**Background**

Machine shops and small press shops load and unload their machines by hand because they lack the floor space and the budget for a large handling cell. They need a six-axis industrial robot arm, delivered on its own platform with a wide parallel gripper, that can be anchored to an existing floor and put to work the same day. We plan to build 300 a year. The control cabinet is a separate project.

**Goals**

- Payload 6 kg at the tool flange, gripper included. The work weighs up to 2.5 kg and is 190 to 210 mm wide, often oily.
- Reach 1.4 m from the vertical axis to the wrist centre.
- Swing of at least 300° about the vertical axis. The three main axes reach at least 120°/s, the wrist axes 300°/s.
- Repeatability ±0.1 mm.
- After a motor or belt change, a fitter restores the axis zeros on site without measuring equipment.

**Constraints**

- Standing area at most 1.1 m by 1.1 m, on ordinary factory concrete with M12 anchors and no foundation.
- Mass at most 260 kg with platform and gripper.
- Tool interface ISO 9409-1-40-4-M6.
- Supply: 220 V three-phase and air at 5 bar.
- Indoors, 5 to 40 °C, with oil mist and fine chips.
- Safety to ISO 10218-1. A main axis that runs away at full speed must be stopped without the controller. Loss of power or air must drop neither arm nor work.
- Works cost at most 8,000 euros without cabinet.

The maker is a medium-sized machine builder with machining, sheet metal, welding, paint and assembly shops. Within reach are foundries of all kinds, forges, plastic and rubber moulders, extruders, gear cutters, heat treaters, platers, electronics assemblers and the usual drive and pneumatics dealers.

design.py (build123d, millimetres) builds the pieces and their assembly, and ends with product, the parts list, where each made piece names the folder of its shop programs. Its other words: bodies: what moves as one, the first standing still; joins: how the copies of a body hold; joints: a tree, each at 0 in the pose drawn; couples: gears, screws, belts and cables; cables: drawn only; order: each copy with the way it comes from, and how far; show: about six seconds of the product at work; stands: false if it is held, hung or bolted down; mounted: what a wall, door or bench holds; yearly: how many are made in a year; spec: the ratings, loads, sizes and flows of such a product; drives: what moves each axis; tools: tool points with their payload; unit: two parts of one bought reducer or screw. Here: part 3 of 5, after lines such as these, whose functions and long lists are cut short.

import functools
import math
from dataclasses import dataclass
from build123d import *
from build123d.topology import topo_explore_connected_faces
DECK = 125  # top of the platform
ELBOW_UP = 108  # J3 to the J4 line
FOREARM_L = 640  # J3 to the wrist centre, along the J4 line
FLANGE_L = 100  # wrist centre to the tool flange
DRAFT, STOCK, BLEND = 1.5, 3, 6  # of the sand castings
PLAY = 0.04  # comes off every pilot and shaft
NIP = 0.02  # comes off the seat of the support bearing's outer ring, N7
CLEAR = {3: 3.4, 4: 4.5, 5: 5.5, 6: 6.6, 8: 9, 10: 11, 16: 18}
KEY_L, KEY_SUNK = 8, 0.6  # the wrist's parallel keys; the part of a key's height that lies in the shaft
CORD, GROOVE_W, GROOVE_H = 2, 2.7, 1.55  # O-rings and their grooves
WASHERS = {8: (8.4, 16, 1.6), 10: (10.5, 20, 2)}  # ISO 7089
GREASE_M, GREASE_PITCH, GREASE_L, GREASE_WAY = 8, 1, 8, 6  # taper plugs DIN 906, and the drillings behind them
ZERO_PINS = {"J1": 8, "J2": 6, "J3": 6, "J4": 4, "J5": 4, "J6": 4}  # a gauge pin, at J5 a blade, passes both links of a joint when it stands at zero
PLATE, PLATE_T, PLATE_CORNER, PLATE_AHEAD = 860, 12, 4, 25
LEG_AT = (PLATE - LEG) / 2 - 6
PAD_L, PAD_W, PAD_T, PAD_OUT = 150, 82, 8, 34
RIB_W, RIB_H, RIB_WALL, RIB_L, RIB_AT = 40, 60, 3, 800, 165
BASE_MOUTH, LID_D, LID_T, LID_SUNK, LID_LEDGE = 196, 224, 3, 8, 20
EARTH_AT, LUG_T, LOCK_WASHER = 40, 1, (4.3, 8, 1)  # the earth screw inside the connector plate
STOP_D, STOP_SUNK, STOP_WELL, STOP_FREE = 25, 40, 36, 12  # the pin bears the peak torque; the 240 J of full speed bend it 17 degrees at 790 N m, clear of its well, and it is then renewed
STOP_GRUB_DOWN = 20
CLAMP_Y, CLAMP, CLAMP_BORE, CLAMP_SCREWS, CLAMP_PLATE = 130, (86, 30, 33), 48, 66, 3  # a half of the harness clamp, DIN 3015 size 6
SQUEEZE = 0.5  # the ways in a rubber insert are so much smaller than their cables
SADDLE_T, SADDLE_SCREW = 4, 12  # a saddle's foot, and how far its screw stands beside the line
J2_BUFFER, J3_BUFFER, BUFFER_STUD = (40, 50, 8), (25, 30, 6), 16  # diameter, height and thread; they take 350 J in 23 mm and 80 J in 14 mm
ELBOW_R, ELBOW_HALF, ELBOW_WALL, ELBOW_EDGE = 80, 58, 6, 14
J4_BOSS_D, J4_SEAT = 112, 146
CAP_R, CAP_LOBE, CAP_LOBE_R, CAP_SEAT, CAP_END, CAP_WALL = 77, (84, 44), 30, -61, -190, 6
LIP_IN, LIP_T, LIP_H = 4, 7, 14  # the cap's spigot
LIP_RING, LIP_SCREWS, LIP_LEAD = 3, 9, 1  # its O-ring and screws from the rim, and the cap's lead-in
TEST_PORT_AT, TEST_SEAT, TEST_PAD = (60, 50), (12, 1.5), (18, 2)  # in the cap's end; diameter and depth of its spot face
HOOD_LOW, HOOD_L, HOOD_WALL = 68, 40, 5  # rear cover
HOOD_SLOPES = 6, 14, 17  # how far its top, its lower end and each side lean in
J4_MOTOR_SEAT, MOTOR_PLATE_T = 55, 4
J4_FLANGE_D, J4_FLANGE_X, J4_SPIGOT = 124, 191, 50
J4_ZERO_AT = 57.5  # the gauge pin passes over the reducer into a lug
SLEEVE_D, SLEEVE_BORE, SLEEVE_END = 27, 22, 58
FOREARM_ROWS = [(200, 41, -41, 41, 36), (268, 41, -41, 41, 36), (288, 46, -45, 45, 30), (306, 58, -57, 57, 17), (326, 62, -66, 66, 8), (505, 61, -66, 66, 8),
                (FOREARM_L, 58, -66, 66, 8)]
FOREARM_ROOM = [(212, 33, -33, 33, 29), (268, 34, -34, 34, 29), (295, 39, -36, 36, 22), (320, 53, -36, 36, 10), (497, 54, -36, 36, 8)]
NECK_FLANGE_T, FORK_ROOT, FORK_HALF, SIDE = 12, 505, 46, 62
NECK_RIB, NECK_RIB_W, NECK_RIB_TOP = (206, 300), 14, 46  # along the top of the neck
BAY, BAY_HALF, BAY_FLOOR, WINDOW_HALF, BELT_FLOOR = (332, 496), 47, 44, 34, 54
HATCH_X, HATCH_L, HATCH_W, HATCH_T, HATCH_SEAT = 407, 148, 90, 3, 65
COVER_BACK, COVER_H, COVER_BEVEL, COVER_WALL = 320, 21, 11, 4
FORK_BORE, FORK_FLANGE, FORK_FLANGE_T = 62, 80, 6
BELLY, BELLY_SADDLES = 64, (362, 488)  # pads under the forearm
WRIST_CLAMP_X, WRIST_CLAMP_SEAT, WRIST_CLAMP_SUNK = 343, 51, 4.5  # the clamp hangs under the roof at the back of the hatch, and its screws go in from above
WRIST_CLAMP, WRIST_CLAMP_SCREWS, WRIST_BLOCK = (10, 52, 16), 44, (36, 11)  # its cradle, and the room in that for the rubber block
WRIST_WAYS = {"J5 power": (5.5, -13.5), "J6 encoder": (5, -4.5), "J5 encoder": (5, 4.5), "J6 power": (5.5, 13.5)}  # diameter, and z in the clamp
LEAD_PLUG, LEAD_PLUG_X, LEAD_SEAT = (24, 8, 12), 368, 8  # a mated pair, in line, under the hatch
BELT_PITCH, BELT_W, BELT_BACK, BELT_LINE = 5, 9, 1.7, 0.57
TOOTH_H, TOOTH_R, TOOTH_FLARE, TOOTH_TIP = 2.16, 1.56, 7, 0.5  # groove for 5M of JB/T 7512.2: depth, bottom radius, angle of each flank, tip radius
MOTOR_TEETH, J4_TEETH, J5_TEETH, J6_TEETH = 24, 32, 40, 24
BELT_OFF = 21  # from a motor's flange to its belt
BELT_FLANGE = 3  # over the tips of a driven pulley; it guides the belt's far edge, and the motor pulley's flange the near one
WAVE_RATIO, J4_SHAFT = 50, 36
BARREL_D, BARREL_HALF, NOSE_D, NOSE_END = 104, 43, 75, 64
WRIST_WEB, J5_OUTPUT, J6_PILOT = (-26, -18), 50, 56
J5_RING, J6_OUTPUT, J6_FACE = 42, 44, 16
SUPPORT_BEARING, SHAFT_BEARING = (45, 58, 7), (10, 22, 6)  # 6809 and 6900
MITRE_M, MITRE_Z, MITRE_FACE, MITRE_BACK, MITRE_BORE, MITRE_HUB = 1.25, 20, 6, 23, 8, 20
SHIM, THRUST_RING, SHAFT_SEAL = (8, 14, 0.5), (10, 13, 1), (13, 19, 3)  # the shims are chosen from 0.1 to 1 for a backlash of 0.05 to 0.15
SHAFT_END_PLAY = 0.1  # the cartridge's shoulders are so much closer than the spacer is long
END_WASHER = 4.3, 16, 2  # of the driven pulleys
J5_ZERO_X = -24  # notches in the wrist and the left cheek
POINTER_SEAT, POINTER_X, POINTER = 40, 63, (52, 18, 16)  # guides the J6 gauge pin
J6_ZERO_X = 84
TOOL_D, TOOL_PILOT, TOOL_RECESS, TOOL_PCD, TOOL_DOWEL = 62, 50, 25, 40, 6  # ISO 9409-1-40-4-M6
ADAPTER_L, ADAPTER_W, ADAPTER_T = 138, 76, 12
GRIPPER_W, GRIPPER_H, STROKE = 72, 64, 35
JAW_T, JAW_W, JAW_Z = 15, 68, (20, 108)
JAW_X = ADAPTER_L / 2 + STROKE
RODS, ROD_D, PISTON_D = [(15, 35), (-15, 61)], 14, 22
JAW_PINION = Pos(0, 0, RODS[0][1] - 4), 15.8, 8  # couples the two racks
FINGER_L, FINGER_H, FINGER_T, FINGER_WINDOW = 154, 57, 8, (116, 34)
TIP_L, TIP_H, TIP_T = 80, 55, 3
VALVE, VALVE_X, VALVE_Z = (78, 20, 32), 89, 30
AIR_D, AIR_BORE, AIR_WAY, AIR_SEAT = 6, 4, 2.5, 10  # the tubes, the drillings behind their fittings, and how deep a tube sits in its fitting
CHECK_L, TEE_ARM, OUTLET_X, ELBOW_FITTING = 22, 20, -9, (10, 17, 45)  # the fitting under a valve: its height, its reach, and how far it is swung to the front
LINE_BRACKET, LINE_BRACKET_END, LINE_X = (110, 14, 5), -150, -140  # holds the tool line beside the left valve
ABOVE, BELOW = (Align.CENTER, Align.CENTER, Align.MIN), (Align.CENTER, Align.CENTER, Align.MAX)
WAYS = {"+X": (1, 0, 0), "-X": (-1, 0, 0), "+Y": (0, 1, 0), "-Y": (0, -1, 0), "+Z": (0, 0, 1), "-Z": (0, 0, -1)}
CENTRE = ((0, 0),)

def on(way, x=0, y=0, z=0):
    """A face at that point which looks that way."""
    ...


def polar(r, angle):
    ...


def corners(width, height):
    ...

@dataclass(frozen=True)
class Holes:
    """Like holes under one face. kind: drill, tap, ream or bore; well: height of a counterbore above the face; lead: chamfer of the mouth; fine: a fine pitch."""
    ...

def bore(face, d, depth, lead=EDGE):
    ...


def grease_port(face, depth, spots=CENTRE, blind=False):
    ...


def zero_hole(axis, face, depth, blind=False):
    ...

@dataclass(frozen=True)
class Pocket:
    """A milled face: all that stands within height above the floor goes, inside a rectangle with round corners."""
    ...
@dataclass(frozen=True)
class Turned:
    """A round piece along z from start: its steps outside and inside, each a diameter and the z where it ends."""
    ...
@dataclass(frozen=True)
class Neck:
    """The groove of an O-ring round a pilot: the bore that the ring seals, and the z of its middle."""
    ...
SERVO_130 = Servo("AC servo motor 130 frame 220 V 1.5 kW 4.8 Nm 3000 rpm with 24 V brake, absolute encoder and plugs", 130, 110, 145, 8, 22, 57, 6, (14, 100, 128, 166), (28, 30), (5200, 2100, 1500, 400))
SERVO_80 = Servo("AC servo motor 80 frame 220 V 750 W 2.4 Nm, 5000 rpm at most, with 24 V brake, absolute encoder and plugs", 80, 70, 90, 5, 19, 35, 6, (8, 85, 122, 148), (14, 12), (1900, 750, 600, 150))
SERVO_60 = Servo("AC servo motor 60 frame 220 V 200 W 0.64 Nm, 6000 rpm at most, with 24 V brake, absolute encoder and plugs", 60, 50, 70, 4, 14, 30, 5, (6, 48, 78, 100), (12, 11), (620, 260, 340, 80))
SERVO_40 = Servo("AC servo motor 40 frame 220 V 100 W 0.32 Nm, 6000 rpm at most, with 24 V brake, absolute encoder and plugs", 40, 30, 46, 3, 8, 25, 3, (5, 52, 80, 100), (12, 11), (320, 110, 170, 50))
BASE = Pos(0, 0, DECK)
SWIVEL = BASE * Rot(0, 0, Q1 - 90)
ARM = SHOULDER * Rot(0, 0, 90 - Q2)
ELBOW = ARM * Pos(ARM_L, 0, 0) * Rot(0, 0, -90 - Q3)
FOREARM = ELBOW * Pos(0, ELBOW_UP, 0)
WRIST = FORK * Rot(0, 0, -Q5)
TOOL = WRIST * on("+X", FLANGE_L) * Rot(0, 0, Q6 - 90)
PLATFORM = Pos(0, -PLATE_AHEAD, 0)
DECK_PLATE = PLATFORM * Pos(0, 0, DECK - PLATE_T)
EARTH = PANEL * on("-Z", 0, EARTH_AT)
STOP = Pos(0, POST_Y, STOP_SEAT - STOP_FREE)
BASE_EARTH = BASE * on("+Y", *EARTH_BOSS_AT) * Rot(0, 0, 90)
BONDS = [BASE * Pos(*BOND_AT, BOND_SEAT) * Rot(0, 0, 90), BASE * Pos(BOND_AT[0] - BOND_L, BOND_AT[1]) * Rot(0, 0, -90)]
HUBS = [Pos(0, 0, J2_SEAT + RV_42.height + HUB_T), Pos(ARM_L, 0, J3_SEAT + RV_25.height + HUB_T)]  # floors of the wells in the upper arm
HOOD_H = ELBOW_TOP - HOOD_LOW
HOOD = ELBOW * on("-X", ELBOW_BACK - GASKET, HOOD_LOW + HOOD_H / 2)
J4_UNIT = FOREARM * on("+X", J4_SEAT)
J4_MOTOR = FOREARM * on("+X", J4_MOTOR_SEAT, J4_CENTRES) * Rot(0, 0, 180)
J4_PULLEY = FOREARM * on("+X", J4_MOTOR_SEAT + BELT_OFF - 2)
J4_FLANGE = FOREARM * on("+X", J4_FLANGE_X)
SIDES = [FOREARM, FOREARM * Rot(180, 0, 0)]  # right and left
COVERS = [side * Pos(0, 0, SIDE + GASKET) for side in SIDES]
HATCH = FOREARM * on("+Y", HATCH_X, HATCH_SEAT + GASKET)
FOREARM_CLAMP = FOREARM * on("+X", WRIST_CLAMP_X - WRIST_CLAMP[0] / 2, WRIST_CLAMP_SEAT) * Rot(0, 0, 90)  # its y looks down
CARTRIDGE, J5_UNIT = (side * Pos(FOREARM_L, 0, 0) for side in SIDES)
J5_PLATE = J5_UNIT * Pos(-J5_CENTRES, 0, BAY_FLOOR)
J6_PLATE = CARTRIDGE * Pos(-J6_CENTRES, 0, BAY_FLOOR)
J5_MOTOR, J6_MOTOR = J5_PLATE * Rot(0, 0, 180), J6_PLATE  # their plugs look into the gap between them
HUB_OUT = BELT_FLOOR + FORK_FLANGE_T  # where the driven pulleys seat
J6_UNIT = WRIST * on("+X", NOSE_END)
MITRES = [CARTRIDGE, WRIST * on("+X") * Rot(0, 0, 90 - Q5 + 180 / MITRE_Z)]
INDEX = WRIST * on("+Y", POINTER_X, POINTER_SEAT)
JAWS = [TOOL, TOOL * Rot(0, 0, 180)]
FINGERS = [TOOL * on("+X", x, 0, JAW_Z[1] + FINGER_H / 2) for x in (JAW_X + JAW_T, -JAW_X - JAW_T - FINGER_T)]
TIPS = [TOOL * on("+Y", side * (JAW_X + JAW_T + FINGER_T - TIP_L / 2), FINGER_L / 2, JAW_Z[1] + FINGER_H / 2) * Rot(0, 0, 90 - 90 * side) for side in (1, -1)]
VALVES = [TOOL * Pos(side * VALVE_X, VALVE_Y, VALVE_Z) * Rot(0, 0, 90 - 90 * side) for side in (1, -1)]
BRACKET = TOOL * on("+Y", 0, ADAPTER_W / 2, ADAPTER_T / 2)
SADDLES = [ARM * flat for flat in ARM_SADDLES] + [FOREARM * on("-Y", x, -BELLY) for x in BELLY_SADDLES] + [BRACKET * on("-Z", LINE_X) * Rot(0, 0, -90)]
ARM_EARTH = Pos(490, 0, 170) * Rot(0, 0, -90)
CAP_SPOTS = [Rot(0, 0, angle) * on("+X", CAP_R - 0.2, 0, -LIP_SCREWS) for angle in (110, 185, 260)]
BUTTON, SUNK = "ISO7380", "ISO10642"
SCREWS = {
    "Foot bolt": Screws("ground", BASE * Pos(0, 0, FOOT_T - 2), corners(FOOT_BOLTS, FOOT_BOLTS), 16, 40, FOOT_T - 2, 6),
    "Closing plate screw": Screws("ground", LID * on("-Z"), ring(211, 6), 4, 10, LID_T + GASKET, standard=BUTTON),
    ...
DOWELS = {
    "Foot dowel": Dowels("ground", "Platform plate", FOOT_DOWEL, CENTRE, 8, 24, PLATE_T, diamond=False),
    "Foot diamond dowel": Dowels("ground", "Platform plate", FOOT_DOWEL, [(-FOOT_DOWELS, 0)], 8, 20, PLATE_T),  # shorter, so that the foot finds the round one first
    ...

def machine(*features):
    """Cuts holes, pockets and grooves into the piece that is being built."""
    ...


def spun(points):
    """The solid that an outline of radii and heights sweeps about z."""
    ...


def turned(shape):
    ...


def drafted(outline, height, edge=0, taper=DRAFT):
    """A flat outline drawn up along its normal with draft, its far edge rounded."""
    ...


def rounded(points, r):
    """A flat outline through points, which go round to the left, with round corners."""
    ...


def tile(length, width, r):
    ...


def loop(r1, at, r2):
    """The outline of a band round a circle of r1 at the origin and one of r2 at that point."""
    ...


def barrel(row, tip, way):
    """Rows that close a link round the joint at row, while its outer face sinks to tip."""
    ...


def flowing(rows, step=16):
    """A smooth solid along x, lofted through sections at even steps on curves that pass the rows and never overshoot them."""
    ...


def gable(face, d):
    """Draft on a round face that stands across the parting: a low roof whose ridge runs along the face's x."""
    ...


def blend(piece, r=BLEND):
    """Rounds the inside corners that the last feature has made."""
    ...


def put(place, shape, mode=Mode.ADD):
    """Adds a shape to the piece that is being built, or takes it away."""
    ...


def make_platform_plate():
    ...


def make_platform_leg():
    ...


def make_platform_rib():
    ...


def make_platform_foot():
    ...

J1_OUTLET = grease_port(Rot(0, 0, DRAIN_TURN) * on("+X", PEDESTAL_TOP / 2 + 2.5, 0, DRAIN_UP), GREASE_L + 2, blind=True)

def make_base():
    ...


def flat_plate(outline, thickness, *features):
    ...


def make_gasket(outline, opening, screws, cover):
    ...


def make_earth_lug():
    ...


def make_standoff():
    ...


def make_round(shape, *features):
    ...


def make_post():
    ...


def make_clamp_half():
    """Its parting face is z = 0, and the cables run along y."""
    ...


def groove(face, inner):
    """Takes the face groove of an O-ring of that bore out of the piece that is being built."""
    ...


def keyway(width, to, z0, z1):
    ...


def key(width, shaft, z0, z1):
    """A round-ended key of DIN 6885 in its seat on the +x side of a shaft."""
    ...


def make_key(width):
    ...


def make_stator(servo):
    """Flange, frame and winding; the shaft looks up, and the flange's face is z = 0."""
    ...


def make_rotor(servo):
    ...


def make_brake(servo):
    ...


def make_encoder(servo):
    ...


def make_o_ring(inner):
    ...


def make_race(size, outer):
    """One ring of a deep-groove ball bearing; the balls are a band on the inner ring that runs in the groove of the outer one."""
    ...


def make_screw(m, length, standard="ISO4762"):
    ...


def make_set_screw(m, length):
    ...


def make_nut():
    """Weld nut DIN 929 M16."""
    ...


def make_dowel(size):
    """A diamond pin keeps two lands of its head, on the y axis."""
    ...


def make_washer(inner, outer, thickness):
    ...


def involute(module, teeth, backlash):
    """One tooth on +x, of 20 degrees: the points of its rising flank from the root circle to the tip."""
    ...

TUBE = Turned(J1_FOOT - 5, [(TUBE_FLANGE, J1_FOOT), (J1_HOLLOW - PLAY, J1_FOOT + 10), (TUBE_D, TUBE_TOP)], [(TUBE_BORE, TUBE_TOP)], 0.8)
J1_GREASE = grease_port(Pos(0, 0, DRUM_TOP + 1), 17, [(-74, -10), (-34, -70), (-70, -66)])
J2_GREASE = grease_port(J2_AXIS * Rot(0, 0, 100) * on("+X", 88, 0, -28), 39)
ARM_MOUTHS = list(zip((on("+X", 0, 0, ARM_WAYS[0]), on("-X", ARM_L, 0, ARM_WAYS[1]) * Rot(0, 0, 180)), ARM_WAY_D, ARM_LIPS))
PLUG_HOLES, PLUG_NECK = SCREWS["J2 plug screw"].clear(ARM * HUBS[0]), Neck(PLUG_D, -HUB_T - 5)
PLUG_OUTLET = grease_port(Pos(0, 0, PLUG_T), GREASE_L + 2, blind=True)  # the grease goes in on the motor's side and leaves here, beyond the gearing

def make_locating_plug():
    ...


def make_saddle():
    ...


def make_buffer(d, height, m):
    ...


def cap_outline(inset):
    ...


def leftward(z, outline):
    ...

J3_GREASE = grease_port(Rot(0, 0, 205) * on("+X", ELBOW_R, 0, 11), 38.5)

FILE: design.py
CAP_L = CAP_SEAT - CAP_END
CAP_HOLES = [Holes(spot * Pos(0, 0, 0.2), CENTRE, CLEAR[4], LIP_IN + 1, lead=2.45) for spot in CAP_SPOTS]
TEST_PORT = Holes(on("-Z", *TEST_PORT_AT, TEST_SEAT[1] - CAP_L), CENTRE, 5, CAP_WALL + TEST_PAD[1] - TEST_SEAT[1], "tap", well=TEST_SEAT[1], well_d=TEST_SEAT[0])


def cap_body():
    return drafted(leftward(STOCK, cap_outline(0)), CAP_L + STOCK, 6, 1)


def cap_room():
    r, height = TEST_PAD[0] / 2, TEST_PAD[1]
    with BuildPart() as room:
        add(drafted(leftward(STOCK, cap_outline(CAP_WALL)), CAP_L + STOCK - CAP_WALL, 4, 1))
        put(Pos(*TEST_PORT_AT, CAP_WALL - CAP_L), spun([(0, 0), (r + height, 0), (r, height), (0, height)]), Mode.SUBTRACT)
    return room.part


def make_motor_cap():
    with BuildPart() as cap:
        add(cap_body())
        add(cap_room(), mode=Mode.SUBTRACT)
        split(bisect_by=Plane.XY, keep=Keep.BOTTOM)
        extrude(cap_outline(LIP_IN), -LIP_H - 1, mode=Mode.SUBTRACT)
        add(drafted(leftward(0, cap_outline(LIP_IN - LIP_LEAD)), LIP_LEAD + 1, taper=45), mode=Mode.SUBTRACT)
        machine(*CAP_HOLES, TEST_PORT)
    return cap.part


def make_cap_ring():
    path = cap_outline(LIP_IN + GROOVE_H - CORD / 2).wire()
    with BuildPart() as seal:
        with BuildSketch(Plane(path @ 0, z_dir=path % 0)) as cord:
            Circle(CORD / 2)
        sweep(cord.sketch, path)
    return seal.part


HOOD_HOLES = SCREWS["Rear cover screw"].clear(HOOD)
HOOD_NOTCHES = [Pocket(HOOD_HOLES.face * Pos(u, v + math.copysign(7, v)), 9, 23, HOOD_L - HOOD_HOLES.face.position.Z, 4.4) for u, v in HOOD_HOLES.spots]  # for the screws' heads


def hood_body(inset=0):
    """A truncated pyramid with round edges, or the one that lies that far inside it."""
    top, low, side = HOOD_SLOPES
    with BuildPart() as hood:
        for z in (-STOCK, HOOD_L - inset):
            part = z / HOOD_L
            with BuildSketch(Pos(part * (low - top) / 2, 0, z)):
                RectangleRounded(HOOD_H - 1 - part * (top + low) - 2 * inset, 2 * (ELBOW_HALF - 1 - part * side - inset), 17 - inset)
        loft(ruled=True)
        fillet(hood.faces().sort_by(Axis.Z)[-1].edges(), 12 - inset)
    return hood.part


def hood_room():
    with BuildPart() as room:
        add(hood_body(HOOD_WALL))
        for u, v in HOOD_HOLES.spots:
            put(on("-Z", u + math.copysign(8, u), v + math.copysign(8, v), HOOD_L), drafted(tile(34, 34, 9), HOOD_L + 2 * STOCK), Mode.SUBTRACT)
    return room.part


def make_rear_cover():
    with BuildPart() as hood:
        add(hood_body())
        add(hood_room(), mode=Mode.SUBTRACT)
        split(bisect_by=Plane.XY, keep=Keep.TOP)
        machine(*HOOD_NOTCHES, HOOD_HOLES)
    return hood.part


def make_rear_cover_gasket():
    length, width = HOOD_H - 1, 2 * (ELBOW_HALF - 1)
    with BuildSketch() as opening:
        Rectangle(length - 13, width - 40)
        Rectangle(length - 46, width - 11)
        fillet(opening.vertices(), 4)
    return make_gasket(tile(length, width, 14), opening.sketch, "Rear cover screw", HOOD)


# ================================================================ belts and pulleys
def tip_d(teeth):
    return round(teeth * BELT_PITCH / math.pi - 2 * BELT_LINE, 2)


@dataclass(frozen=True)
class Pulley:
    """A blank, its teeth from z0 to z1, its keyway's width and how far from the axis it reaches, and the z of its set screw."""
    blank: Turned
    teeth: int
    z0: float
    z1: float
    key: tuple = ()
    grub: float = 0

    @property
    def grub_hole(self):
        """Square to the keyway, from the hub's outside into the bore."""
        outer, inner = (next(d for d, end in steps if end > self.grub) for steps in (self.blank.outside, self.blank.inside))
        return Holes(on("+Y", 0, outer / 2, self.grub), CENTRE, 4, (outer - inner) / 2 + 1, "tap")

    def grub_at(self, length):
        """Where the set screw stands, its tip on the shaft."""
        return on("+Y", 0, next(d for d, end in self.blank.inside if end > self.grub) / 2 + length, self.grub)


def motor_pulley(servo):
    z0, z1 = BELT_OFF - 1, BELT_OFF + BELT_W + 1
    return Pulley(Turned(6, [(26, z0 - 2), (tip_d(MOTOR_TEETH) + 7, z0), (tip_d(MOTOR_TEETH), z1)], [(servo.shaft, z1)]), MOTOR_TEETH, z0, z1, (servo.key, servo.keyway), 12)


def driven_pulley(teeth):
    return Pulley(Turned(THRUST_RING[2], [(18, 3), (tip_d(teeth), 15), (tip_d(teeth) + 2 * BELT_FLANGE, 17)], [(10, 11), (END_WASHER[1] + 1, 17)], 0.3), teeth, 3, 15, (3, 6.4))


PULLEYS = {"Motor pulley 14": motor_pulley(SERVO_60), "Motor pulley 8": motor_pulley(SERVO_40), "J5 pulley": driven_pulley(J5_TEETH), "J6 pulley": driven_pulley(J6_TEETH),
           "J4 pulley": Pulley(Turned(0, [(tip_d(J4_TEETH), 12), (tip_d(J4_TEETH) + 2 * BELT_FLANGE, 14), (52, 26)], [(J4_SHAFT, 26)]), J4_TEETH, 0, 12, (4, J4_SHAFT / 2 + 1.8), 19)}


def groove_line(teeth, off=0):
    """One groove on +x, from tip to tip: round tips, flared flanks and a round bottom; or the line that stands off it by so much."""
    rim = tip_d(teeth) / 2
    bottom, along, across = Vector(rim - TOOTH_H + TOOTH_R, 0), Vector(polar(1, TOOTH_FLARE)), Vector(polar(1, 90 + TOOTH_FLARE))
    beside = bottom + across * (TOOTH_R + TOOTH_TIP)
    flank = along * (math.sqrt((rim - TOOTH_TIP) ** 2 - beside.dot(across) ** 2) - beside.dot(along))
    foot, tip = bottom + across * (TOOTH_R - off), (beside + flank).normalized() * (rim + off)
    with BuildLine() as line:
        ThreePointArc(foot, bottom - Vector(TOOTH_R - off, 0), (foot.X, -foot.Y))
        side = [Line(foot, foot + flank), TangentArc(foot + flank, tip, tangent=along)]
        mirror(side, about=Plane.XZ)
    return line.wire()

def make_pulley(name):
    p = PULLEYS[name]
    line = groove_line(p.teeth)
    gap = Face(Wire([*line.edges(), *Polyline(line @ 0, line @ 0 * 1.1, line @ 1 * 1.1, line @ 1).edges()]))
    with BuildPart() as pulley:
        add(turned(p.blank))
        with BuildSketch(Plane.XY.offset(p.z0)):
            with PolarLocations(0, p.teeth):
                add(gap)
        extrude(amount=p.z1 - p.z0, dir=(0, 0, 1), mode=Mode.SUBTRACT)
        if p.key:
            keyway(*p.key, p.blank.start, p.blank.end)
        if p.grub:
            machine(p.grub_hole)
    return pulley.part


def make_belt(teeth, centres):
    """From the motor's pulley at the origin to the driven one on +x; its teeth are not drawn."""
    r1, r2 = tip_d(MOTOR_TEETH) / 2, tip_d(teeth) / 2
    with BuildPart() as belt:
        extrude(loop(r1 + BELT_BACK, (centres, 0), r2 + BELT_BACK), BELT_W, dir=(0, 0, 1))
        extrude(loop(r1, (centres, 0), r2), BELT_W, dir=(0, 0, 1), mode=Mode.SUBTRACT)
    return belt.part


SLOT_PLAY = 4  # for tensioning
MOTOR_PLATES = {  # outline, motor and the place of the plate
    "J4": ([(-31, 32), (-31, -32), (14, -32), (30, -42), (65, -42), (65, -20), (37, -20), (37, 20), (65, 20), (65, 42), (30, 42), (14, 32)], SERVO_60, J4_MOTOR),
    "J5": (corners(64, 92), SERVO_60, J5_PLATE),
    "J6": ([*corners(64, 92), (32, -28), (23, -14), (23, 14), (32, 28)], SERVO_40, J6_PLATE)}  # notched for the plug of the J5 encoder


def plate_holes(axis):
    """The middles of a motor plate's slots, and the motor's threads in it."""
    place, screws = MOTOR_PLATES[axis][2], SCREWS[f"{axis} plate screw"]
    slots = [(place.inverse() * screws.seat * Pos(*spot)).position for spot in screws.spots]
    return [(p.X, p.Y) for p in slots], SCREWS[f"{axis} motor screw"].tapped(place, MOTOR_PLATE_T)


def make_motor_plate(axis):
    points, servo, _ = MOTOR_PLATES[axis]
    slots, tapped = plate_holes(axis)
    width = CLEAR[SCREWS[f"{axis} plate screw"].m]
    with BuildPart() as plate:
        with BuildSketch():
            add(rounded(points, 5))
            Circle(servo.pilot / 2 + 0.15, mode=Mode.SUBTRACT)
            with Locations(slots):
                SlotCenterToCenter(SLOT_PLAY, width, mode=Mode.SUBTRACT)
        extrude(amount=MOTOR_PLATE_T)
        machine(tapped)
    return plate.part


# ================================================================ J4: hollow strain-wave unit of size 25
J4_RING, J4_RING_L, J4_OUTPUT = 110, 32, 84
J4_FACE = J4_FLANGE_X - 10 - J4_SEAT  # of the output
J4_THREADS = SCREWS["J4 output screw"].tapped(J4_UNIT)


def make_j4_housing():
    return make_round(Turned(-20, [(76 - PLAY, 0), (J4_RING, J4_RING_L - 1)], [(J4_SHAFT + 0.05, -12), (60, 6), (J4_OUTPUT + 4.05, 18), (J4_OUTPUT + 0.05, J4_RING_L - 1)], 1), SCREWS["J4 case screw"].clear(J4_UNIT))


def make_j4_output():
    return make_round(Turned(-11, [(59, 6.05), (J4_OUTPUT + 4, 17.95), (J4_OUTPUT - PLAY, J4_FACE)], [(57, 8), (J4_SHAFT + 0.05, J4_FACE)]), J4_THREADS, DOWELS["J4 dowel"].mates(J4_UNIT))


def make_j4_input():
    """Wave generator on its hollow shaft, which runs right through the pulley and has a shoulder and a key for it."""
    pulley, start = PULLEYS["J4 pulley"], J4_MOTOR_SEAT + BELT_OFF - 2 - J4_SEAT
    shoulder = start + pulley.blank.end
    with BuildPart() as shaft:
        add(turned(Turned(start, [(J4_SHAFT - PLAY / 2, shoulder), (J4_SHAFT + 5, shoulder + 3), (J4_SHAFT - PLAY, -11.95), (56.5, 7.95), (J4_SHAFT, J4_FACE - 2)], [(29, J4_FACE - 2)])))
        add(key(pulley.key[0], J4_SHAFT, start + 2, shoulder - 2))
    return shaft.part


J4_DISC = Turned(-12, [(J4_FLANGE_D, 0), (J4_SPIGOT - PLAY, 5)], [(J4_OUTPUT, -10), (SLEEVE_D + 0.2, 5)])
J4_DISC_HOLES = (SCREWS["J4 output screw"].clear(J4_FLANGE), SCREWS["Forearm screw"].tapped(J4_FLANGE, 12), SCREWS["Sleeve screw"].tapped(J4_FLANGE), DOWELS["Forearm dowel"].seats(J4_FLANGE, 12),
                 zero_hole("J4", Pos(J4_ZERO_AT, 0), 12), DOWELS["J4 dowel"].seats(J4_FLANGE, 10))
SLEEVE = Turned(SLEEVE_END - J4_FLANGE_X, [(SLEEVE_D, 5), (47, 8)], [(SLEEVE_BORE, 8)])
SLEEVE_HOLES = SCREWS["Sleeve screw"].clear(J4_FLANGE)


def make_j4_flange():
    return make_round(J4_DISC, *J4_DISC_HOLES)


def make_cable_sleeve():
    return make_round(SLEEVE, SLEEVE_HOLES)


# ================================================================ forearm
def upward(y, outline):
    return on("+Y", 0, y) * outline.faces()[0]


@functools.cache
def forearm_body():
    with BuildPart() as body:
        add(flowing(FOREARM_ROWS + barrel(FOREARM_ROWS[-1], FOREARM_ROWS[-1][3], 1), 12))
        gap = upward(0, Pos(FORK_ROOT + 120, 0) * tile(240, 2 * FORK_HALF - 1, 12))
        add([drafted(gap, 70, taper=-1), drafted(-gap, 70, taper=-1)], mode=Mode.SUBTRACT)
        x0, x1 = J4_FLANGE_X - STOCK, J4_FLANGE_X + NECK_FLANGE_T + STOCK
        put(on("+X"), spun([(0, x0), (J4_FLANGE_D / 2, x0), (J4_FLANGE_D / 2, x1), (47, x1), (38, x1 + 11), (0, x1 + 11)]))
        blend(body)
        for face in (on("-X", x0), on("+X", x1)):
            gable(face * Rot(0, 0, 90), J4_FLANGE_D)
        add(drafted(upward(37, Pos(sum(NECK_RIB) / 2, 0) * tile(NECK_RIB[1] - NECK_RIB[0], NECK_RIB_W, 3)), NECK_RIB_TOP - 37, 2.5))
        add(drafted(upward(56, Pos(HATCH_X, 0) * tile(HATCH_L + 4, HATCH_W + 4, 10)), HATCH_SEAT + STOCK - 56))
        blend(body)
        add(drafted(upward(52, Pos(320, 0) * tile(12, 96, 3)), 17, 2))  # rib that tooling is clamped to
        blend(body, 4)
        add(drafted(upward(56, Pos(HATCH_X + HATCH_L / 2 + 3, 0) * tile(18, 32, 3)), HATCH_SEAT + STOCK - 56.5))  # pad for a level, ahead of the hatch
        for x in BELLY_SADDLES:
            put(on("-Y", x, -56, 5), drafted(tile(20, 30, 4), BELLY - 56))
    return body.part


HATCH_WAY = (116, 56)


@functools.cache
def forearm_room():
    with BuildPart() as room:
        add(flowing(FOREARM_ROOM, 20))
        put(on("+X"), spun([(0, J4_FLANGE_X - STOCK - 2), (J4_SPIGOT / 2 - STOCK, J4_FLANGE_X - STOCK - 2), (J4_SPIGOT / 2 - STOCK, 208), (29, 216), (0, 216)]))
        put(on("+Y", WRIST_CLAMP_X, WRIST_CLAMP_SEAT), drafted(tile(WRIST_CLAMP[0] + 6, 80, 2), 6, taper=0), Mode.SUBTRACT)  # pad of the wrist clamp
        add(drafted(upward(40, Pos(HATCH_X, 0) * tile(*HATCH_WAY, 10)), HATCH_SEAT + STOCK - 40, taper=0))
        for side in (Pos(), Rot(180, 0, 0)):
            put(side * Pos(sum(BAY) / 2, 0, 20), drafted(tile(BAY[1] - BAY[0] - 12, 2 * WINDOW_HALF, 6), 30, taper=0))
            put(side * Pos(sum(BAY) / 2, 0, BAY_FLOOR + STOCK), drafted(tile(BAY[1] - BAY[0] - 5, 2 * BAY_HALF - 5, 8), 22, taper=0))
    return room.part


def forearm_side(side, cover, plate, unit):
    """What is milled from one side: the cover's face, the motor's bay, the belt's way and the seat in the fork."""
    local = FOREARM.inverse() * side
    return {"face": Pocket(local * Pos(505, 0, SIDE), 420, 150, 8),
            "bay": Pocket(local * Pos(sum(BAY) / 2, 0, BAY_FLOOR), BAY[1] - BAY[0], 2 * BAY_HALF, SIDE - BAY_FLOOR),
            "belt way": Pocket(local * Pos(FOREARM_L + 45 - 115, 0, BELT_FLOOR), 230, 90, SIDE - BELT_FLOOR, 44.9),
            "seat": bore(local * Pos(FOREARM_L, 0, BELT_FLOOR), FORK_BORE, BELT_FLOOR - FORK_HALF + 2),
            "cover threads": SCREWS[cover].tapped(FOREARM), "plate threads": SCREWS[plate].tapped(FOREARM, 10), "fork threads": SCREWS[unit].tapped(FOREARM, 9)}


def zero_notch(x, floor, z0, z1):
    """A notch for the J5 gauge blade, behind the axis at x."""
    return Pocket(on("+Y", x + J5_ZERO_X, floor, (z0 + z1) / 2) * Rot(0, 0, 90), z0 - z1, ZERO_PINS["J5"], 7, ZERO_PINS["J5"] / 2 - 0.01)


FOREARM_SIDES = forearm_side(SIDES[0], "Right cover screw", "J6 plate screw", "Cartridge screw"), forearm_side(SIDES[1], "Left cover screw", "J5 plate screw", "J5 case screw")
COLLAR_X, COLLAR_D, COLLAR_W = J4_FLANGE_X + NECK_FLANGE_T, 90, 8  # the face under the ring of screws
FOREARM_CUTS = {
    "flange": Pocket(on("-X", J4_FLANGE_X), 140, 140),
    "spigot seat": bore(on("-X", J4_FLANGE_X), J4_SPIGOT, 22),
    "flange holes": SCREWS["Forearm screw"].clear(FOREARM),
    "hatch face": Pocket(on("+Y", HATCH_X + 5, HATCH_SEAT), HATCH_L + 20, HATCH_W + 20),
    "hatch threads": SCREWS["Hatch screw"].tapped(FOREARM),
    "dowel hole": DOWELS["Forearm dowel"].mates(FOREARM, NECK_FLANGE_T),
    "J4 zero": zero_hole("J4", on("-X", J4_FLANGE_X, J4_ZERO_AT), NECK_FLANGE_T),
    "J5 zero": zero_notch(FOREARM_L, 55.5, -FORK_HALF + 3, -FORK_HALF - 11),
    "clamp holes": SCREWS["Wrist clamp screw"].clear(FOREARM),
    "saddle threads": Holes(on("-Y", 0, -BELLY), [(x, SADDLE_SCREW) for x in BELLY_SADDLES], 4, 12, "tap"),
}


def make_forearm():
    with BuildPart() as forearm:
        add(forearm_body())
        add(forearm_room(), mode=Mode.SUBTRACT)
        put(on("+X", COLLAR_X), turned(Turned(0, [(J4_FLANGE_D + 10, COLLAR_W)], [(COLLAR_D, COLLAR_W)], 0)), Mode.SUBTRACT)
        machine(*FOREARM_CUTS.values(), *FOREARM_SIDES[0].values(), *FOREARM_SIDES[1].values())
    return forearm.part


def cover_outline(back, half, tip, r):
    with BuildSketch() as outline:
        with BuildLine():
            Polyline((FOREARM_L, tip), (back, half), (back, -half), (FOREARM_L, -tip))
            TangentArc((FOREARM_L, -tip), (FOREARM_L, tip), tangent=(FOREARM_L - back, half - tip))
        make_face()
        fillet([v for v in outline.vertices() if v.X < FOREARM_L - 1], r)
    return outline.sketch


COVER_HOLES = SCREWS["Right cover screw"].clear(COVERS[0])


def cover_body():
    with BuildPart() as cover:
        put(Pos(0, 0, -STOCK), drafted(cover_outline(COVER_BACK, 61, 57, 18), COVER_H + STOCK))
        chamfer(cover.faces().sort_by(Axis.Z)[-1].edges(), COVER_BEVEL)
    return cover.part


def cover_room():
    return drafted(cover_outline(BAY[0] + 2, BAY_HALF, 45, 12).face().translate((0, 0, -STOCK)), COVER_H + STOCK - COVER_WALL, 4, 3)


def make_side_cover():
    with BuildPart() as cover:
        add(cover_body())
        add(cover_room(), mode=Mode.SUBTRACT)
        split(bisect_by=Plane.XY, keep=Keep.TOP)
        machine(COVER_HOLES)
    return cover.part


def make_side_cover_gasket():
    return make_gasket(cover_outline(COVER_BACK, 61, 57, 18), cover_outline(BAY[0], BAY_HALF, 45, 12), "Right cover screw", COVERS[0])


def make_hatch_gasket():
    return make_gasket(tile(HATCH_L, HATCH_W, 8), tile(*HATCH_WAY, 10), "Hatch screw", HATCH)


def make_hatch():
    return flat_plate(tile(HATCH_L, HATCH_W, 8), HATCH_T, SCREWS["Hatch screw"].clear(HATCH))


WRIST_CLAMP_THREADS = SCREWS["Wrist clamp screw"].tapped(FOREARM_CLAMP, WRIST_CLAMP[2])


def make_wrist_clamp():
    """A cradle that draws the rubber block up against the roof, until its arms seat there."""
    thickness, width, height = WRIST_CLAMP
    with BuildPart() as cradle:
        with BuildSketch() as outline:
            Rectangle(width, height, align=ABOVE[1:])
            Rectangle(*WRIST_BLOCK, align=ABOVE[1:], mode=Mode.SUBTRACT)
            fillet([v for v in outline.vertices() if v.Y > 1], 1)
        extrude(amount=thickness)
        machine(WRIST_CLAMP_THREADS)
    return cradle.part


def make_wrist_block():  # its slits are left out
    (width, height), thickness = WRIST_BLOCK, WRIST_CLAMP[0]
    top = Pos(0, height / 2, thickness)
    return flat_plate(Pos(0, height / 2) * tile(width, height + 1.4, 1.5), thickness, *(Holes(top, [(z, 0)], d - SQUEEZE, thickness) for d, z in WRIST_WAYS.values()))


def make_lead_plug():
    """Socket and plug, latched together; the cable runs along z."""
    length, width, height = LEAD_PLUG
    with BuildPart() as pair:
        Box(height - 2, width - 1, length)
        Box(height, width, length / 2, align=BELOW)
        with Locations((height / 2, 0, 0)):
            Box(3, 3, 12)  # latch
        machine(*(Holes(on(way) * Pos(0, 0, length / 2), CENTRE, 5.5, LEAD_SEAT) for way in ("+Z", "-Z")))  # its contacts are left out
    return pair.part


# ================================================================ J5: strain-wave unit of size 17, measured out from the wrist centre
STUB_D, STUB_END, STUB_KEY = 10, HUB_OUT + 10.5, (HUB_OUT + 1.5, HUB_OUT + 9.5)
STUB_THREAD = Holes(Pos(0, 0, STUB_END), CENTRE, 4, 10, "tap", True)
J5_OUTPUT_AT = WRIST * Rot(180, 0, 0)
J5_THREADS = SCREWS["J5 output screw"].tapped(J5_OUTPUT_AT)


def make_j5_housing():
    return make_round(Turned(30, [(FORK_BORE - PLAY, BELT_FLOOR), (FORK_FLANGE, HUB_OUT)], [(J5_OUTPUT + 0.05, 34), (J5_OUTPUT + 4.05, 42), (48, 54), (16.05, HUB_OUT)]), SCREWS["J5 case screw"].clear(J5_UNIT))


def make_j5_output():
    with BuildPart() as output:
        add(turned(Turned(-WRIST_WEB[0], [(J5_OUTPUT - PLAY, 34.05), (J5_OUTPUT + 4, 41.95), (47, 53)], [(0, 40), (13.05, 44), (45, 53)])))
        machine(J5_THREADS, DOWELS["J5 dowel"].mates(J5_OUTPUT_AT))
        groove(on("-Z", z=-WRIST_WEB[0]), J5_RING)
    return output.part


def make_j5_input():
    with BuildPart() as shaft:
        add(turned(Turned(40.5, [(13, 44.05), (44.5, 53.95), (16, HUB_OUT + THRUST_RING[2]), (STUB_D - PLAY / 2, STUB_END)])))
        add(key(3, STUB_D, *STUB_KEY))
        machine(STUB_THREAD)
    return shaft.part


# ================================================================ bevel cartridge
CARTRIDGE_IN = MITRE_BACK + 3
SUPPORT_AT = BARREL_HALF - SUPPORT_BEARING[2]
SHAFT_BEARINGS = CARTRIDGE_IN, HUB_OUT - SHAFT_BEARING[2]
CARTRIDGE_BODY = Turned(CARTRIDGE_IN, [(SUPPORT_BEARING[0] - 1, SUPPORT_AT - 1), (SUPPORT_BEARING[0] - PLAY / 2, BARREL_HALF + 0.5), (49, FORK_HALF), (FORK_BORE - PLAY, BELT_FLOOR), (FORK_FLANGE, HUB_OUT)],
                        [(SHAFT_BEARING[1] + PLAY / 4, CARTRIDGE_IN + SHAFT_BEARING[2]), (SHAFT_SEAL[1], SHAFT_BEARINGS[1] - SHAFT_END_PLAY), (SHAFT_BEARING[1] + PLAY / 4, HUB_OUT)])  # the outer rings slide, H7
CARTRIDGE_HOLES = SCREWS["Cartridge screw"].clear(CARTRIDGE)
MITRE_KEY = (MITRE_BACK - 9.5, MITRE_BACK - 1.5)
SHAFT = Turned(MITRE_BACK - 11, [(MITRE_BORE - PLAY / 2, MITRE_BACK + SHIM[2]), (13, CARTRIDGE_IN), (STUB_D, STUB_END)], edge=0.3)
KEYSEATS = [(on("+X", d / 2 - KEY_SUNK * width, 0, sum(ends) / 2) * Rot(0, 0, 90), width) for d, ends, width in ((MITRE_BORE, MITRE_KEY, 2), (STUB_D, STUB_KEY, 3))]  # floor and width
SPACER = Turned(0, [(13, SHAFT_BEARINGS[1] - CARTRIDGE_IN - SHAFT_BEARING[2])], [(STUB_D, SHAFT_BEARINGS[1] - CARTRIDGE_IN - SHAFT_BEARING[2])], 0.2)  # the seal runs on it, so its H7 bore centres it on the shaft
MITRE_GRUB = Holes(on("+Y", 0, MITRE_HUB / 2, MITRE_BACK - 3.5), CENTRE, 4, (MITRE_HUB - MITRE_BORE) / 2 + 1, "tap")


def make_cartridge():
    return make_round(CARTRIDGE_BODY, CARTRIDGE_HOLES)


def keyseat(floor, width):
    with BuildSketch(floor) as outline:
        SlotOverall(KEY_L, width)
    extrude(outline.sketch, width, mode=Mode.SUBTRACT)


def make_bevel_shaft():
    with BuildPart() as shaft:
        add(turned(SHAFT))
        for floor, width in KEYSEATS:
            keyseat(floor, width)
        machine(STUB_THREAD)
    return shaft.part


def make_spacer():
    return make_round(SPACER)


def make_mitre_gear():
    """Its cones meet at the origin, and its hub looks up."""
    pitch = MITRE_M * MITRE_Z / 2
    cone, small = pitch * math.sqrt(2), 1 - MITRE_FACE / (pitch * math.sqrt(2))
    heel = lambda up, across=0: Vector(pitch + up * math.sqrt(0.5), across, pitch - up * math.sqrt(0.5))
    flank = [(x - cone, y) for x, y in involute(MITRE_M, MITRE_Z * math.sqrt(2), 0.15)[::2]]
    flank = [(flank[0][0] - 0.3, flank[0][1]), *flank[1:]]
    tooth = [heel(up, y) for up, y in flank] + [heel(up, -y) for up, y in flank[::-1]]
    root = heel(-1.25 * MITRE_M)
    with BuildPart() as gear:
        add(spun([(MITRE_BORE / 2, root.Z * small), (root.X * small, root.Z * small), (root.X, root.Z), (MITRE_HUB / 2, root.Z + root.X - MITRE_HUB / 2), (MITRE_HUB / 2, MITRE_BACK),
                  (MITRE_BORE / 2 + 0.4, MITRE_BACK), (MITRE_BORE / 2, MITRE_BACK - 0.4)]))
        with PolarLocations(0, MITRE_Z):
            add(Solid.make_loft([Wire.make_polygon([p * f for p in tooth]) for f in (0.99, small + 0.01)], ruled=True))
        keyway(2, MITRE_BORE / 2 + 1, 5, MITRE_BACK)
        machine(MITRE_GRUB)
    return gear.part


# ================================================================ wrist
@functools.cache
def wrist_body():
    with BuildPart() as body:
        r, half = BARREL_D / 2, BARREL_HALF + STOCK
        add(spun([(0, -half), (r - 4, -half), (r, 8 - half), (r, half - 8), (r - 4, half), (0, half)]))
        put(on("+X"), spun([(0, 0), (NOSE_D / 2 + 1, 0), (NOSE_D / 2, NOSE_END + STOCK), (0, NOSE_END + STOCK)]))
        blend(body, 4)
        for face, d in ((Pos(0, 0, half), BARREL_D - 8), (on("-Z", z=-half), BARREL_D - 8), (on("+X", NOSE_END + STOCK) * Rot(0, 0, 90), NOSE_D)):
            gable(face, d)
        add(drafted(upward(28, Pos(47, 0) * tile(36, 22, 3)), POINTER_SEAT + STOCK - 28))
    return body.part


@functools.cache
def wrist_room():
    with BuildPart() as room:
        end, left = BARREL_HALF + STOCK + 2, FORK_BORE / 2 + 1 - STOCK
        add(spun([(0, -end), (left, -end), (left, WRIST_WEB[0] - 5), (10, WRIST_WEB[0] - 5), (10, WRIST_WEB[1] + STOCK), (30, WRIST_WEB[1] + STOCK), (38, -8), (38, 20), (24, 32), (24, end), (0, end)]))
        put(on("+X"), spun([(0, 20), (15, 20), (J6_PILOT / 2 - STOCK, 42), (J6_PILOT / 2 - STOCK, NOSE_END + STOCK + 2), (0, NOSE_END + STOCK + 2)]))
    return room.part


WRIST_GREASE = [grease_port(on(way, 0, side * BARREL_D / 2, z), 18) for way, side, z in (("+Y", 1, -10), ("-Y", -1, 10))]  # inlet and outlet of the mitre gears' room
WRIST_CUTS = {
    "right face": Pocket(Pos(0, 0, BARREL_HALF), 130, 130),
    "bearing seat": bore(Pos(0, 0, BARREL_HALF), SUPPORT_BEARING[1] - NIP, SUPPORT_BEARING[2]),  # the inner ring slides on the cartridge
    "web": bore(Pos(0, 0, SUPPORT_AT), 52, SUPPORT_AT - WRIST_WEB[1], 0),
    "web holes": SCREWS["J5 output screw"].clear(WRIST),
    "left face": Pocket(on("-Z", z=-BARREL_HALF), 130, 130),
    "J5 recess": bore(on("-Z", z=-BARREL_HALF), FORK_BORE + 2, BARREL_HALF + WRIST_WEB[0] - 2),
    "J5 seat": bore(on("-Z", z=WRIST_WEB[0] - 2), J5_OUTPUT, 2),
    "nose": Pocket(on("+X", NOSE_END), 110, 110),
    "J6 seat": bore(on("+X", NOSE_END), J6_PILOT, 24, 1.2),
    "J6 threads": SCREWS["J6 case screw"].tapped(WRIST),
    "web dowel": DOWELS["J5 dowel"].seats(WRIST, WRIST_WEB[1] - WRIST_WEB[0]),
    "pointer face": Pocket(on("+Y", 55, POINTER_SEAT), 40, 44, r=5.5),
    "pointer threads": SCREWS["Pointer screw"].tapped(WRIST),
    "pointer dowel": DOWELS["Pointer dowel"].seats(WRIST),
    "pointer diamond dowel": DOWELS["Pointer diamond dowel"].seats(WRIST),
    "J5 zero": zero_notch(0, 42, -10, -BARREL_HALF - 3),
}


def make_wrist_body():
    with BuildPart() as wrist:
        add(wrist_body())
        add(wrist_room(), mode=Mode.SUBTRACT)
        machine(*WRIST_CUTS.values(), *WRIST_GREASE)
    return wrist.part


POINTER_HOLES = SCREWS["Pointer screw"].clear(INDEX), DOWELS["Pointer dowel"].mates(INDEX), DOWELS["Pointer diamond dowel"].mates(INDEX), zero_hole("J6", on("-Z", J6_ZERO_X - POINTER_X), POINTER[2])


def make_zero_pointer():
    return flat_plate(tile(*POINTER[:2], 3), POINTER[2], *POINTER_HOLES)


# ================================================================ J6: strain-wave unit of size 14, and the tool flange
J6_OUTPUT_AT = TOOL * Pos(0, 0, NOSE_END - FLANGE_L)
J6_THREADS = SCREWS["Tool flange screw"].tapped(J6_OUTPUT_AT)
J6_NECK = Neck(J6_PILOT, -5)


def make_j6_housing():
    return make_round(Turned(-22, [(J6_PILOT - PLAY, 0), (73, 8), (J6_PILOT, 13)], [(12.05, -14), (42, 0), (J6_OUTPUT + 4.05, 8), (J6_OUTPUT + 0.05, 13)]), SCREWS["J6 case screw"].clear(J6_UNIT), J6_NECK)


def make_j6_output():
    return make_round(Turned(-13, [(41, 0.05), (J6_OUTPUT + 4, 7.95), (J6_OUTPUT - PLAY, J6_FACE)], [(39, -2), (12.05, 3), (0, J6_FACE)]), J6_THREADS, DOWELS["J6 dowel"].mates(J6_OUTPUT_AT))


def make_j6_input():
    with BuildPart() as shaft:
        add(turned(Turned(SHAFT.start - NOSE_END, [(MITRE_BORE - PLAY / 2, MITRE_BACK + SHIM[2] - NOSE_END), (12, -13.95), (38.5, -2.05), (12, 2.5)], edge=0.3)))
        keyseat(Pos(0, 0, -NOSE_END) * KEYSEATS[0][0], KEYSEATS[0][1])
    return shaft.part


TOOL_BACK = NOSE_END + J6_FACE - FLANGE_L
TOOL_DISC = Turned(TOOL_BACK - 2, [(TOOL_D, -6), (TOOL_PILOT - PLAY / 2, 0)], [(J6_OUTPUT, TOOL_BACK), (8, -11), (TOOL_RECESS, 0)])
TOOL_HOLES = SCREWS["Tool flange screw"].clear(TOOL), SCREWS["Adapter screw"].tapped(TOOL), DOWELS["Tool dowel"].seats(TOOL)
TOOL_PINS = DOWELS["J6 dowel"].seats(TOOL), zero_hole("J6", on("+Y", 0, TOOL_D / 2, J6_ZERO_X - FLANGE_L), 6, True)


def make_tool_flange():
    return make_round(TOOL_DISC, *TOOL_HOLES, *TOOL_PINS)


# ================================================================ gripper
ADAPTER_BOSS = 5
ADAPTER_HOLES = SCREWS["Adapter screw"].clear(TOOL), SCREWS["Gripper screw"].tapped(TOOL, ADAPTER_T), Holes(Pos(0, 0, ADAPTER_T), DOWELS["Tool dowel"].spots, TOOL_DOWEL, ADAPTER_T, "ream")
ADAPTER_THREADS = SCREWS["Line bracket screw"].tapped(TOOL)
VALVE_THREADS = SCREWS["Right valve screw"].tapped(TOOL), SCREWS["Left valve screw"].tapped(TOOL)
JAW_THREADS = SCREWS["Right finger screw"].tapped(JAWS[0], JAW_T)
PORTS, PORT_L = [(14, 60), (-14, 48)], 16  # x and z of the two air fittings, and their length
SPARE_HOLES = 56, 58  # x and z of the mounting holes in its sides
ROD_END = JAW_X - 126


def make_adapter():
    with BuildPart() as adapter:
        extrude(tile(ADAPTER_L, ADAPTER_W, 4), ADAPTER_T)
        add(turned(Turned(-ADAPTER_BOSS, [(TOOL_RECESS - PLAY, 1)])))
        machine(*ADAPTER_HOLES, ADAPTER_THREADS)
    return adapter.part


BRACKET_THREAD = Holes(BRACKET.inverse() * SADDLES[-1], [(0, SADDLE_SCREW)], 4, LINE_BRACKET[2], "tap")


def make_line_bracket():
    length, width, thickness = LINE_BRACKET
    return flat_plate(Pos(LINE_BRACKET_END + length / 2, 0) * tile(length, width, 3), thickness, SCREWS["Line bracket screw"].clear(BRACKET), BRACKET_THREAD)


def make_gripper_body():
    with BuildPart() as body:
        put(Pos(0, 0, ADAPTER_T), drafted(tile(ADAPTER_L, GRIPPER_W, 3), GRIPPER_H, taper=0))
        for turn in (Pos(), Rot(0, 0, 180)):
            for y, z in RODS:
                machine(Holes(turn * on("+X", ADAPTER_L / 2, y, z), CENTRE, ROD_D + 0.05, ADAPTER_L))
            machine(Holes(turn * on("+X", 50, *RODS[0]), CENTRE, PISTON_D + 0.05, STROKE + 8))
            with Locations(turn * Pos(0, GRIPPER_W / 2, 68)):
                Box(ADAPTER_L, 3, 3, mode=Mode.SUBTRACT)  # slot for a position switch
            machine(Holes(turn * on("+Y", 0, GRIPPER_W / 2, SPARE_HOLES[1]), [(SPARE_HOLES[0], 0), (-SPARE_HOLES[0], 0)], 5, 6, blind=True))
        put(JAW_PINION[0], turned(Turned(-0.05, [(JAW_PINION[1] + 0.05, JAW_PINION[2] + 0.05)], edge=0)), Mode.SUBTRACT)
        for x, z in PORTS:
            put(on("+Y", x, GRIPPER_W / 2, z), turned(Turned(-1, [(12, 6), (10, PORT_L)], [(AIR_WAY, PORT_L - AIR_SEAT), (AIR_D, PORT_L)])))
        machine(SCREWS["Gripper screw"].clear(TOOL), *VALVE_THREADS)
    return body.part


def make_jaw_pinion():
    return make_round(Turned(0, [JAW_PINION[1:]]))


def make_jaw():
    """Finger plate with its piston rod and guide rod."""
    with BuildPart() as jaw:
        put(on("+X", JAW_X, 0, sum(JAW_Z) / 2), drafted(tile(JAW_W, JAW_Z[1] - JAW_Z[0], 2), JAW_T, taper=0))
        for y, z in RODS:
            put(on("+X", 0, y, z), turned(Turned(ROD_END, [(ROD_D, JAW_X + JAW_T), (20, JAW_X + JAW_T + 3)], [(0, JAW_X + JAW_T), (10, JAW_X + JAW_T + 3)])))
            machine(Holes(on("+X", JAW_X + JAW_T, -y, z), CENTRE, 9, 4))
        put(on("+X", 0, *RODS[0]), turned(Turned(42, [(PISTON_D, 50)])))
        machine(JAW_THREADS)
    return jaw.part


FINGER_TAB = (72, 18)
FINGER_HOLES = SCREWS["Right finger screw"].clear(FINGERS[0])
FINGER_THREADS = SCREWS["Right tip screw"].tapped(FINGERS[0])


def finger_outline():
    with BuildSketch() as outline:
        Rectangle(FINGER_L, FINGER_H)
        with Locations((0, -(FINGER_H + FINGER_TAB[1]) / 2)):
            Rectangle(*FINGER_TAB)
        fillet(outline.vertices(), 2)
        with Locations((0, 3)):
            RectangleRounded(*FINGER_WINDOW, 5, mode=Mode.SUBTRACT)
    return outline.sketch


def make_finger():
    return flat_plate(finger_outline(), FINGER_T, FINGER_HOLES, FINGER_THREADS)


def make_finger_tip():
    return flat_plate(tile(TIP_L, TIP_H, 2), TIP_T, SCREWS["Right tip screw"].clear(TIPS[0]))


VALVE_INLET, VALVE_OUTLET = (Holes(face, CENTRE, 5, 6, "tap", True) for face in (on("-X", -VALVE[0] / 2), Pos(OUTLET_X, 0, VALVE[2] / 2)))
VALVE_SOCKET = on("-X", -VALVE[0] / 2, 0, -11)  # of the solenoid's lead
FITTING_STUD = 4


def push_in(place, length):
    """Adds one arm of a push-in fitting, along the z of place."""
    put(place, turned(Turned(0, [(10, length)], [(0, length - AIR_SEAT), (AIR_D, length)])))


def make_check_valve():  # its poppet is left out
    return make_round(Turned(-FITTING_STUD, [(VALVE_INLET.d, 0), (10, CHECK_L)], [(AIR_WAY, CHECK_L - AIR_SEAT), (AIR_D, CHECK_L)]))


def make_tee():
    with BuildPart() as tee:
        Box(12, 12, 12)
        for way in ("+X", "-X", "+Z"):
            push_in(on(way), TEE_ARM)
        machine(Holes(on("+X", TEE_ARM), CENTRE, AIR_BORE, 2 * TEE_ARM), Holes(Pos(0, 0, TEE_ARM), CENTRE, AIR_BORE, TEE_ARM + 1))
    return tee.part


def make_tee_tube():
    """From the floor of the tee's arm to that of the check valve; the collets bite into it."""
    end = VALVE_X - VALVE[0] / 2 - CHECK_L + AIR_SEAT
    return make_round(Turned(TEE_ARM - AIR_SEAT, [(AIR_D + 0.1, end)], [(AIR_BORE, end)], 0))


def make_outlet_fitting():
    up, reach, _ = ELBOW_FITTING
    with BuildPart() as fitting:
        add(turned(Turned(-FITTING_STUD, [(VALVE_OUTLET.d, 0), (9, up - 6)])))
        with Locations((0, 0, up)):
            Box(12, 12, 12)
        push_in(on("+X", z=up), reach)
        machine(Holes(on("-Z", z=-FITTING_STUD), CENTRE, AIR_WAY, FITTING_STUD + up + 1), Holes(on("+X", reach, 0, up), CENTRE, AIR_BORE, reach + 2))
    return fitting.part

def make_valve():
    """Air comes in at the inner end, and leaves underneath for the gripper or through the exhaust beside it; the poppet is left out."""
    length, thickness, height = VALVE
    with BuildPart() as valve:
        put(on("+Y", 0, -thickness / 2), drafted(tile(length, height, 2), thickness, taper=0))
        with Locations((12, thickness / 2), (12, -thickness / 2)):
            Box(1, 2, height, mode=Mode.SUBTRACT)  # seam of the solenoid
        put(VALVE_SOCKET, drafted(tile(8, 5, 1), 4, taper=0))
        machine(*(SCREWS[f"{side} valve screw"].clear(place) for side, place in zip(("Right", "Left"), VALVES)), VALVE_INLET, VALVE_OUTLET,
                Holes(VALVE_INLET.face, CENTRE, AIR_WAY, length / 2 + OUTLET_X + 2), Holes(VALVE_OUTLET.face, CENTRE, AIR_WAY - 0.5, height / 2),
                Holes(VALVE_OUTLET.face, [(14, 0)], AIR_WAY, height / 2))
    return valve.part


# ================================================================ assembly
def screws(name):
    s = SCREWS[name]
    screw = make_screw(s.m, s.length, s.standard)
    return [s.seat * Pos(*spot) * screw for spot in s.spots]


def dowels(name):
    s = DOWELS[name]
    pin = make_dowel(s)
    return [s.face * Pos(u, v, -s.sunk) * Rot(0, 0, math.degrees(math.atan2(v, u))) * pin for u, v in s.spots]


def washers(name):
    s = SCREWS[name]
    washer = make_washer(*WASHERS[s.m])
    return [s.seat * Pos(*spot, -WASHERS[s.m][2]) * washer for spot in s.spots]


def bundle(place, points, tangents, step, twist=0):
    """Frames at even steps along the middle of a bundle of cables, which turn with it, and by twist about it."""
    path, across, frames = Edge.make_spline([Vector(p) for p in points], [Vector(WAYS[way]) for way in tangents], scale=False), Vector(1, 0), []
    count = round(path.length / step)
    for k in range(count + 1):
        way = path % (k / count)
        across -= way * across.dot(way)
        frames.append(place * Plane(path @ (k / count), across, way).location * Rot(0, 0, twist * k / count))
    return frames


# Each cable is gripped in a way of its own, in the swivel's grommet and in the insert of the clamp in the connector box. Between them they hang down the tube and lie in one loose turn in the base:
# 0.79 m for J1's 170 degrees, 216 degrees a metre. Those of the wrist have 0.7 m for J4's 210 degrees, from the gland round the rear cover to the block of the clamp in the forearm
J1_LOOP = bundle(BASE, [(0, 0, TUBE.start), (12, 27, 114), (-16, 66, 81), (-79, 38, 48), (-42, -77, 47), (55, -54, 61), (62, 19, 40), (15, 77, 45),
                        (0, CLAMP_Y - CLAMP[1] / 2, LID_LEDGE + CLAMP[2])], ("-Z", "+Y"), 25, -55)
J4_LOOP = bundle(ELBOW, [(68, 77, 52), (41, 75, 13), (-24, 87, 21), (-67, 141, 34), (-76, 166, 0), (-53, 147, -34), (20, ELBOW_UP, 0)], ("-Z", "+X"), 18)
SEATED = Pos(0, 0, CORD / 2 - GROOVE_H)  # an O-ring on the floor of its groove
LEGS = [PLATFORM * Pos(x, y) * Rot(0, 0, 180 * (x < 0)) for x, y in corners(2 * LEG_AT, 2 * LEG_AT)]
NUTS = [BASE * on("-Z", x, y, -PLATE_T) for x, y in SCREWS["Foot bolt"].spots]
EARTHS = [EARTH, ARM * ARM_EARTH, BASE_EARTH, *BONDS]
BUSHES = [ARM * place * Pos(0, 0, lip) for place, _, lip in ARM_MOUTHS]
STOP_SCREW = BASE * STOP * on("+Y", 0, (STOP_D - PLAY) / 2 + 10, -STOP_GRUB_DOWN)
DRIVEN = [side * Pos(0, 0, HUB_OUT) for side in (J5_UNIT, CARTRIDGE)]
GREASE_PLUGS = [place * ports.face * Pos(*spot) for place, ports in ((SWIVEL, J1_GREASE), (SWIVEL, J2_GREASE), (ELBOW, J3_GREASE), (BASE, J1_OUTLET), *((ARM * hub, PLUG_OUTLET) for hub in HUBS),
                                                                     *((WRIST, port) for port in WRIST_GREASE)) for spot in ports.spots]
GRUBS = [J4_MOTOR * PULLEYS["Motor pulley 14"].grub_at(6), J5_MOTOR * PULLEYS["Motor pulley 14"].grub_at(6), J6_MOTOR * PULLEYS["Motor pulley 8"].grub_at(6),
         J4_PULLEY * PULLEYS["J4 pulley"].grub_at(6), *(gear * MITRE_GRUB.face for gear in MITRES)]

if __name__ == "__main__":
    leg, foot, rib, post, standoff = make_platform_leg(), make_platform_foot(), make_platform_rib(), make_post(), make_standoff()
    stator, rotor, brake, encoder = ({servo: make(servo) for servo in (SERVO_130, SERVO_80, SERVO_60, SERVO_40)} for make in (make_stator, make_rotor, make_brake, make_encoder))
    nut, pulley_washer, grease_plug, grub = make_nut(), make_washer(*END_WASHER), make_set_screw(GREASE_M, GREASE_L), make_set_screw(4, 6)
    lug, lock_washer, shim, gear_key, cover_gasket = make_earth_lug(), make_washer(*LOCK_WASHER), make_washer(*SHIM), make_key(KEYSEATS[0][1]), make_side_cover_gasket()
    buffer, j3_buffer, check_valve, saddle_screw = make_buffer(*J2_BUFFER), make_buffer(*J3_BUFFER), make_check_valve(), make_screw(4, 10, BUTTON)
    motor_ring, plug, saddle, cover, motor_pulley_14 = make_o_ring(SERVO_130.pilot + 2), make_locating_plug(), make_saddle(), make_side_cover(), make_pulley("Motor pulley 14")
    inner, outer, mitre, cap_screw = make_race(SHAFT_BEARING, False), make_race(SHAFT_BEARING, True), make_mitre_gear(), make_screw(4, 12, SUNK)
    plug_ring, jaw, finger, tip, valve = make_o_ring(PLUG_NECK.ring), make_jaw(), make_finger(), make_finger_tip(), make_valve()
    clamp_half, lead_plug, tee_tube, outlet_fitting = make_clamp_half(), make_lead_plug(), make_tee_tube(), make_outlet_fitting()
    assembly = Compound(children=[
        DECK_PLATE * make_platform_plate(),  # Platform plate-1
        *[place * Pos(0, 0, PAD_T) * leg for place in LEGS],  # Platform leg
        *[place * Pos(PAD_OUT, 0) * foot for place in LEGS],  # Platform foot
        *[PLATFORM * on("+Y", x, -RIB_L / 2, DECK - PLATE_T - RIB_H / 2) * rib for x in (RIB_AT, -RIB_AT)],  # Platform rib
        *[place * nut for place in NUTS],  # Foot nut
        BASE * make_base(),  # Base-1
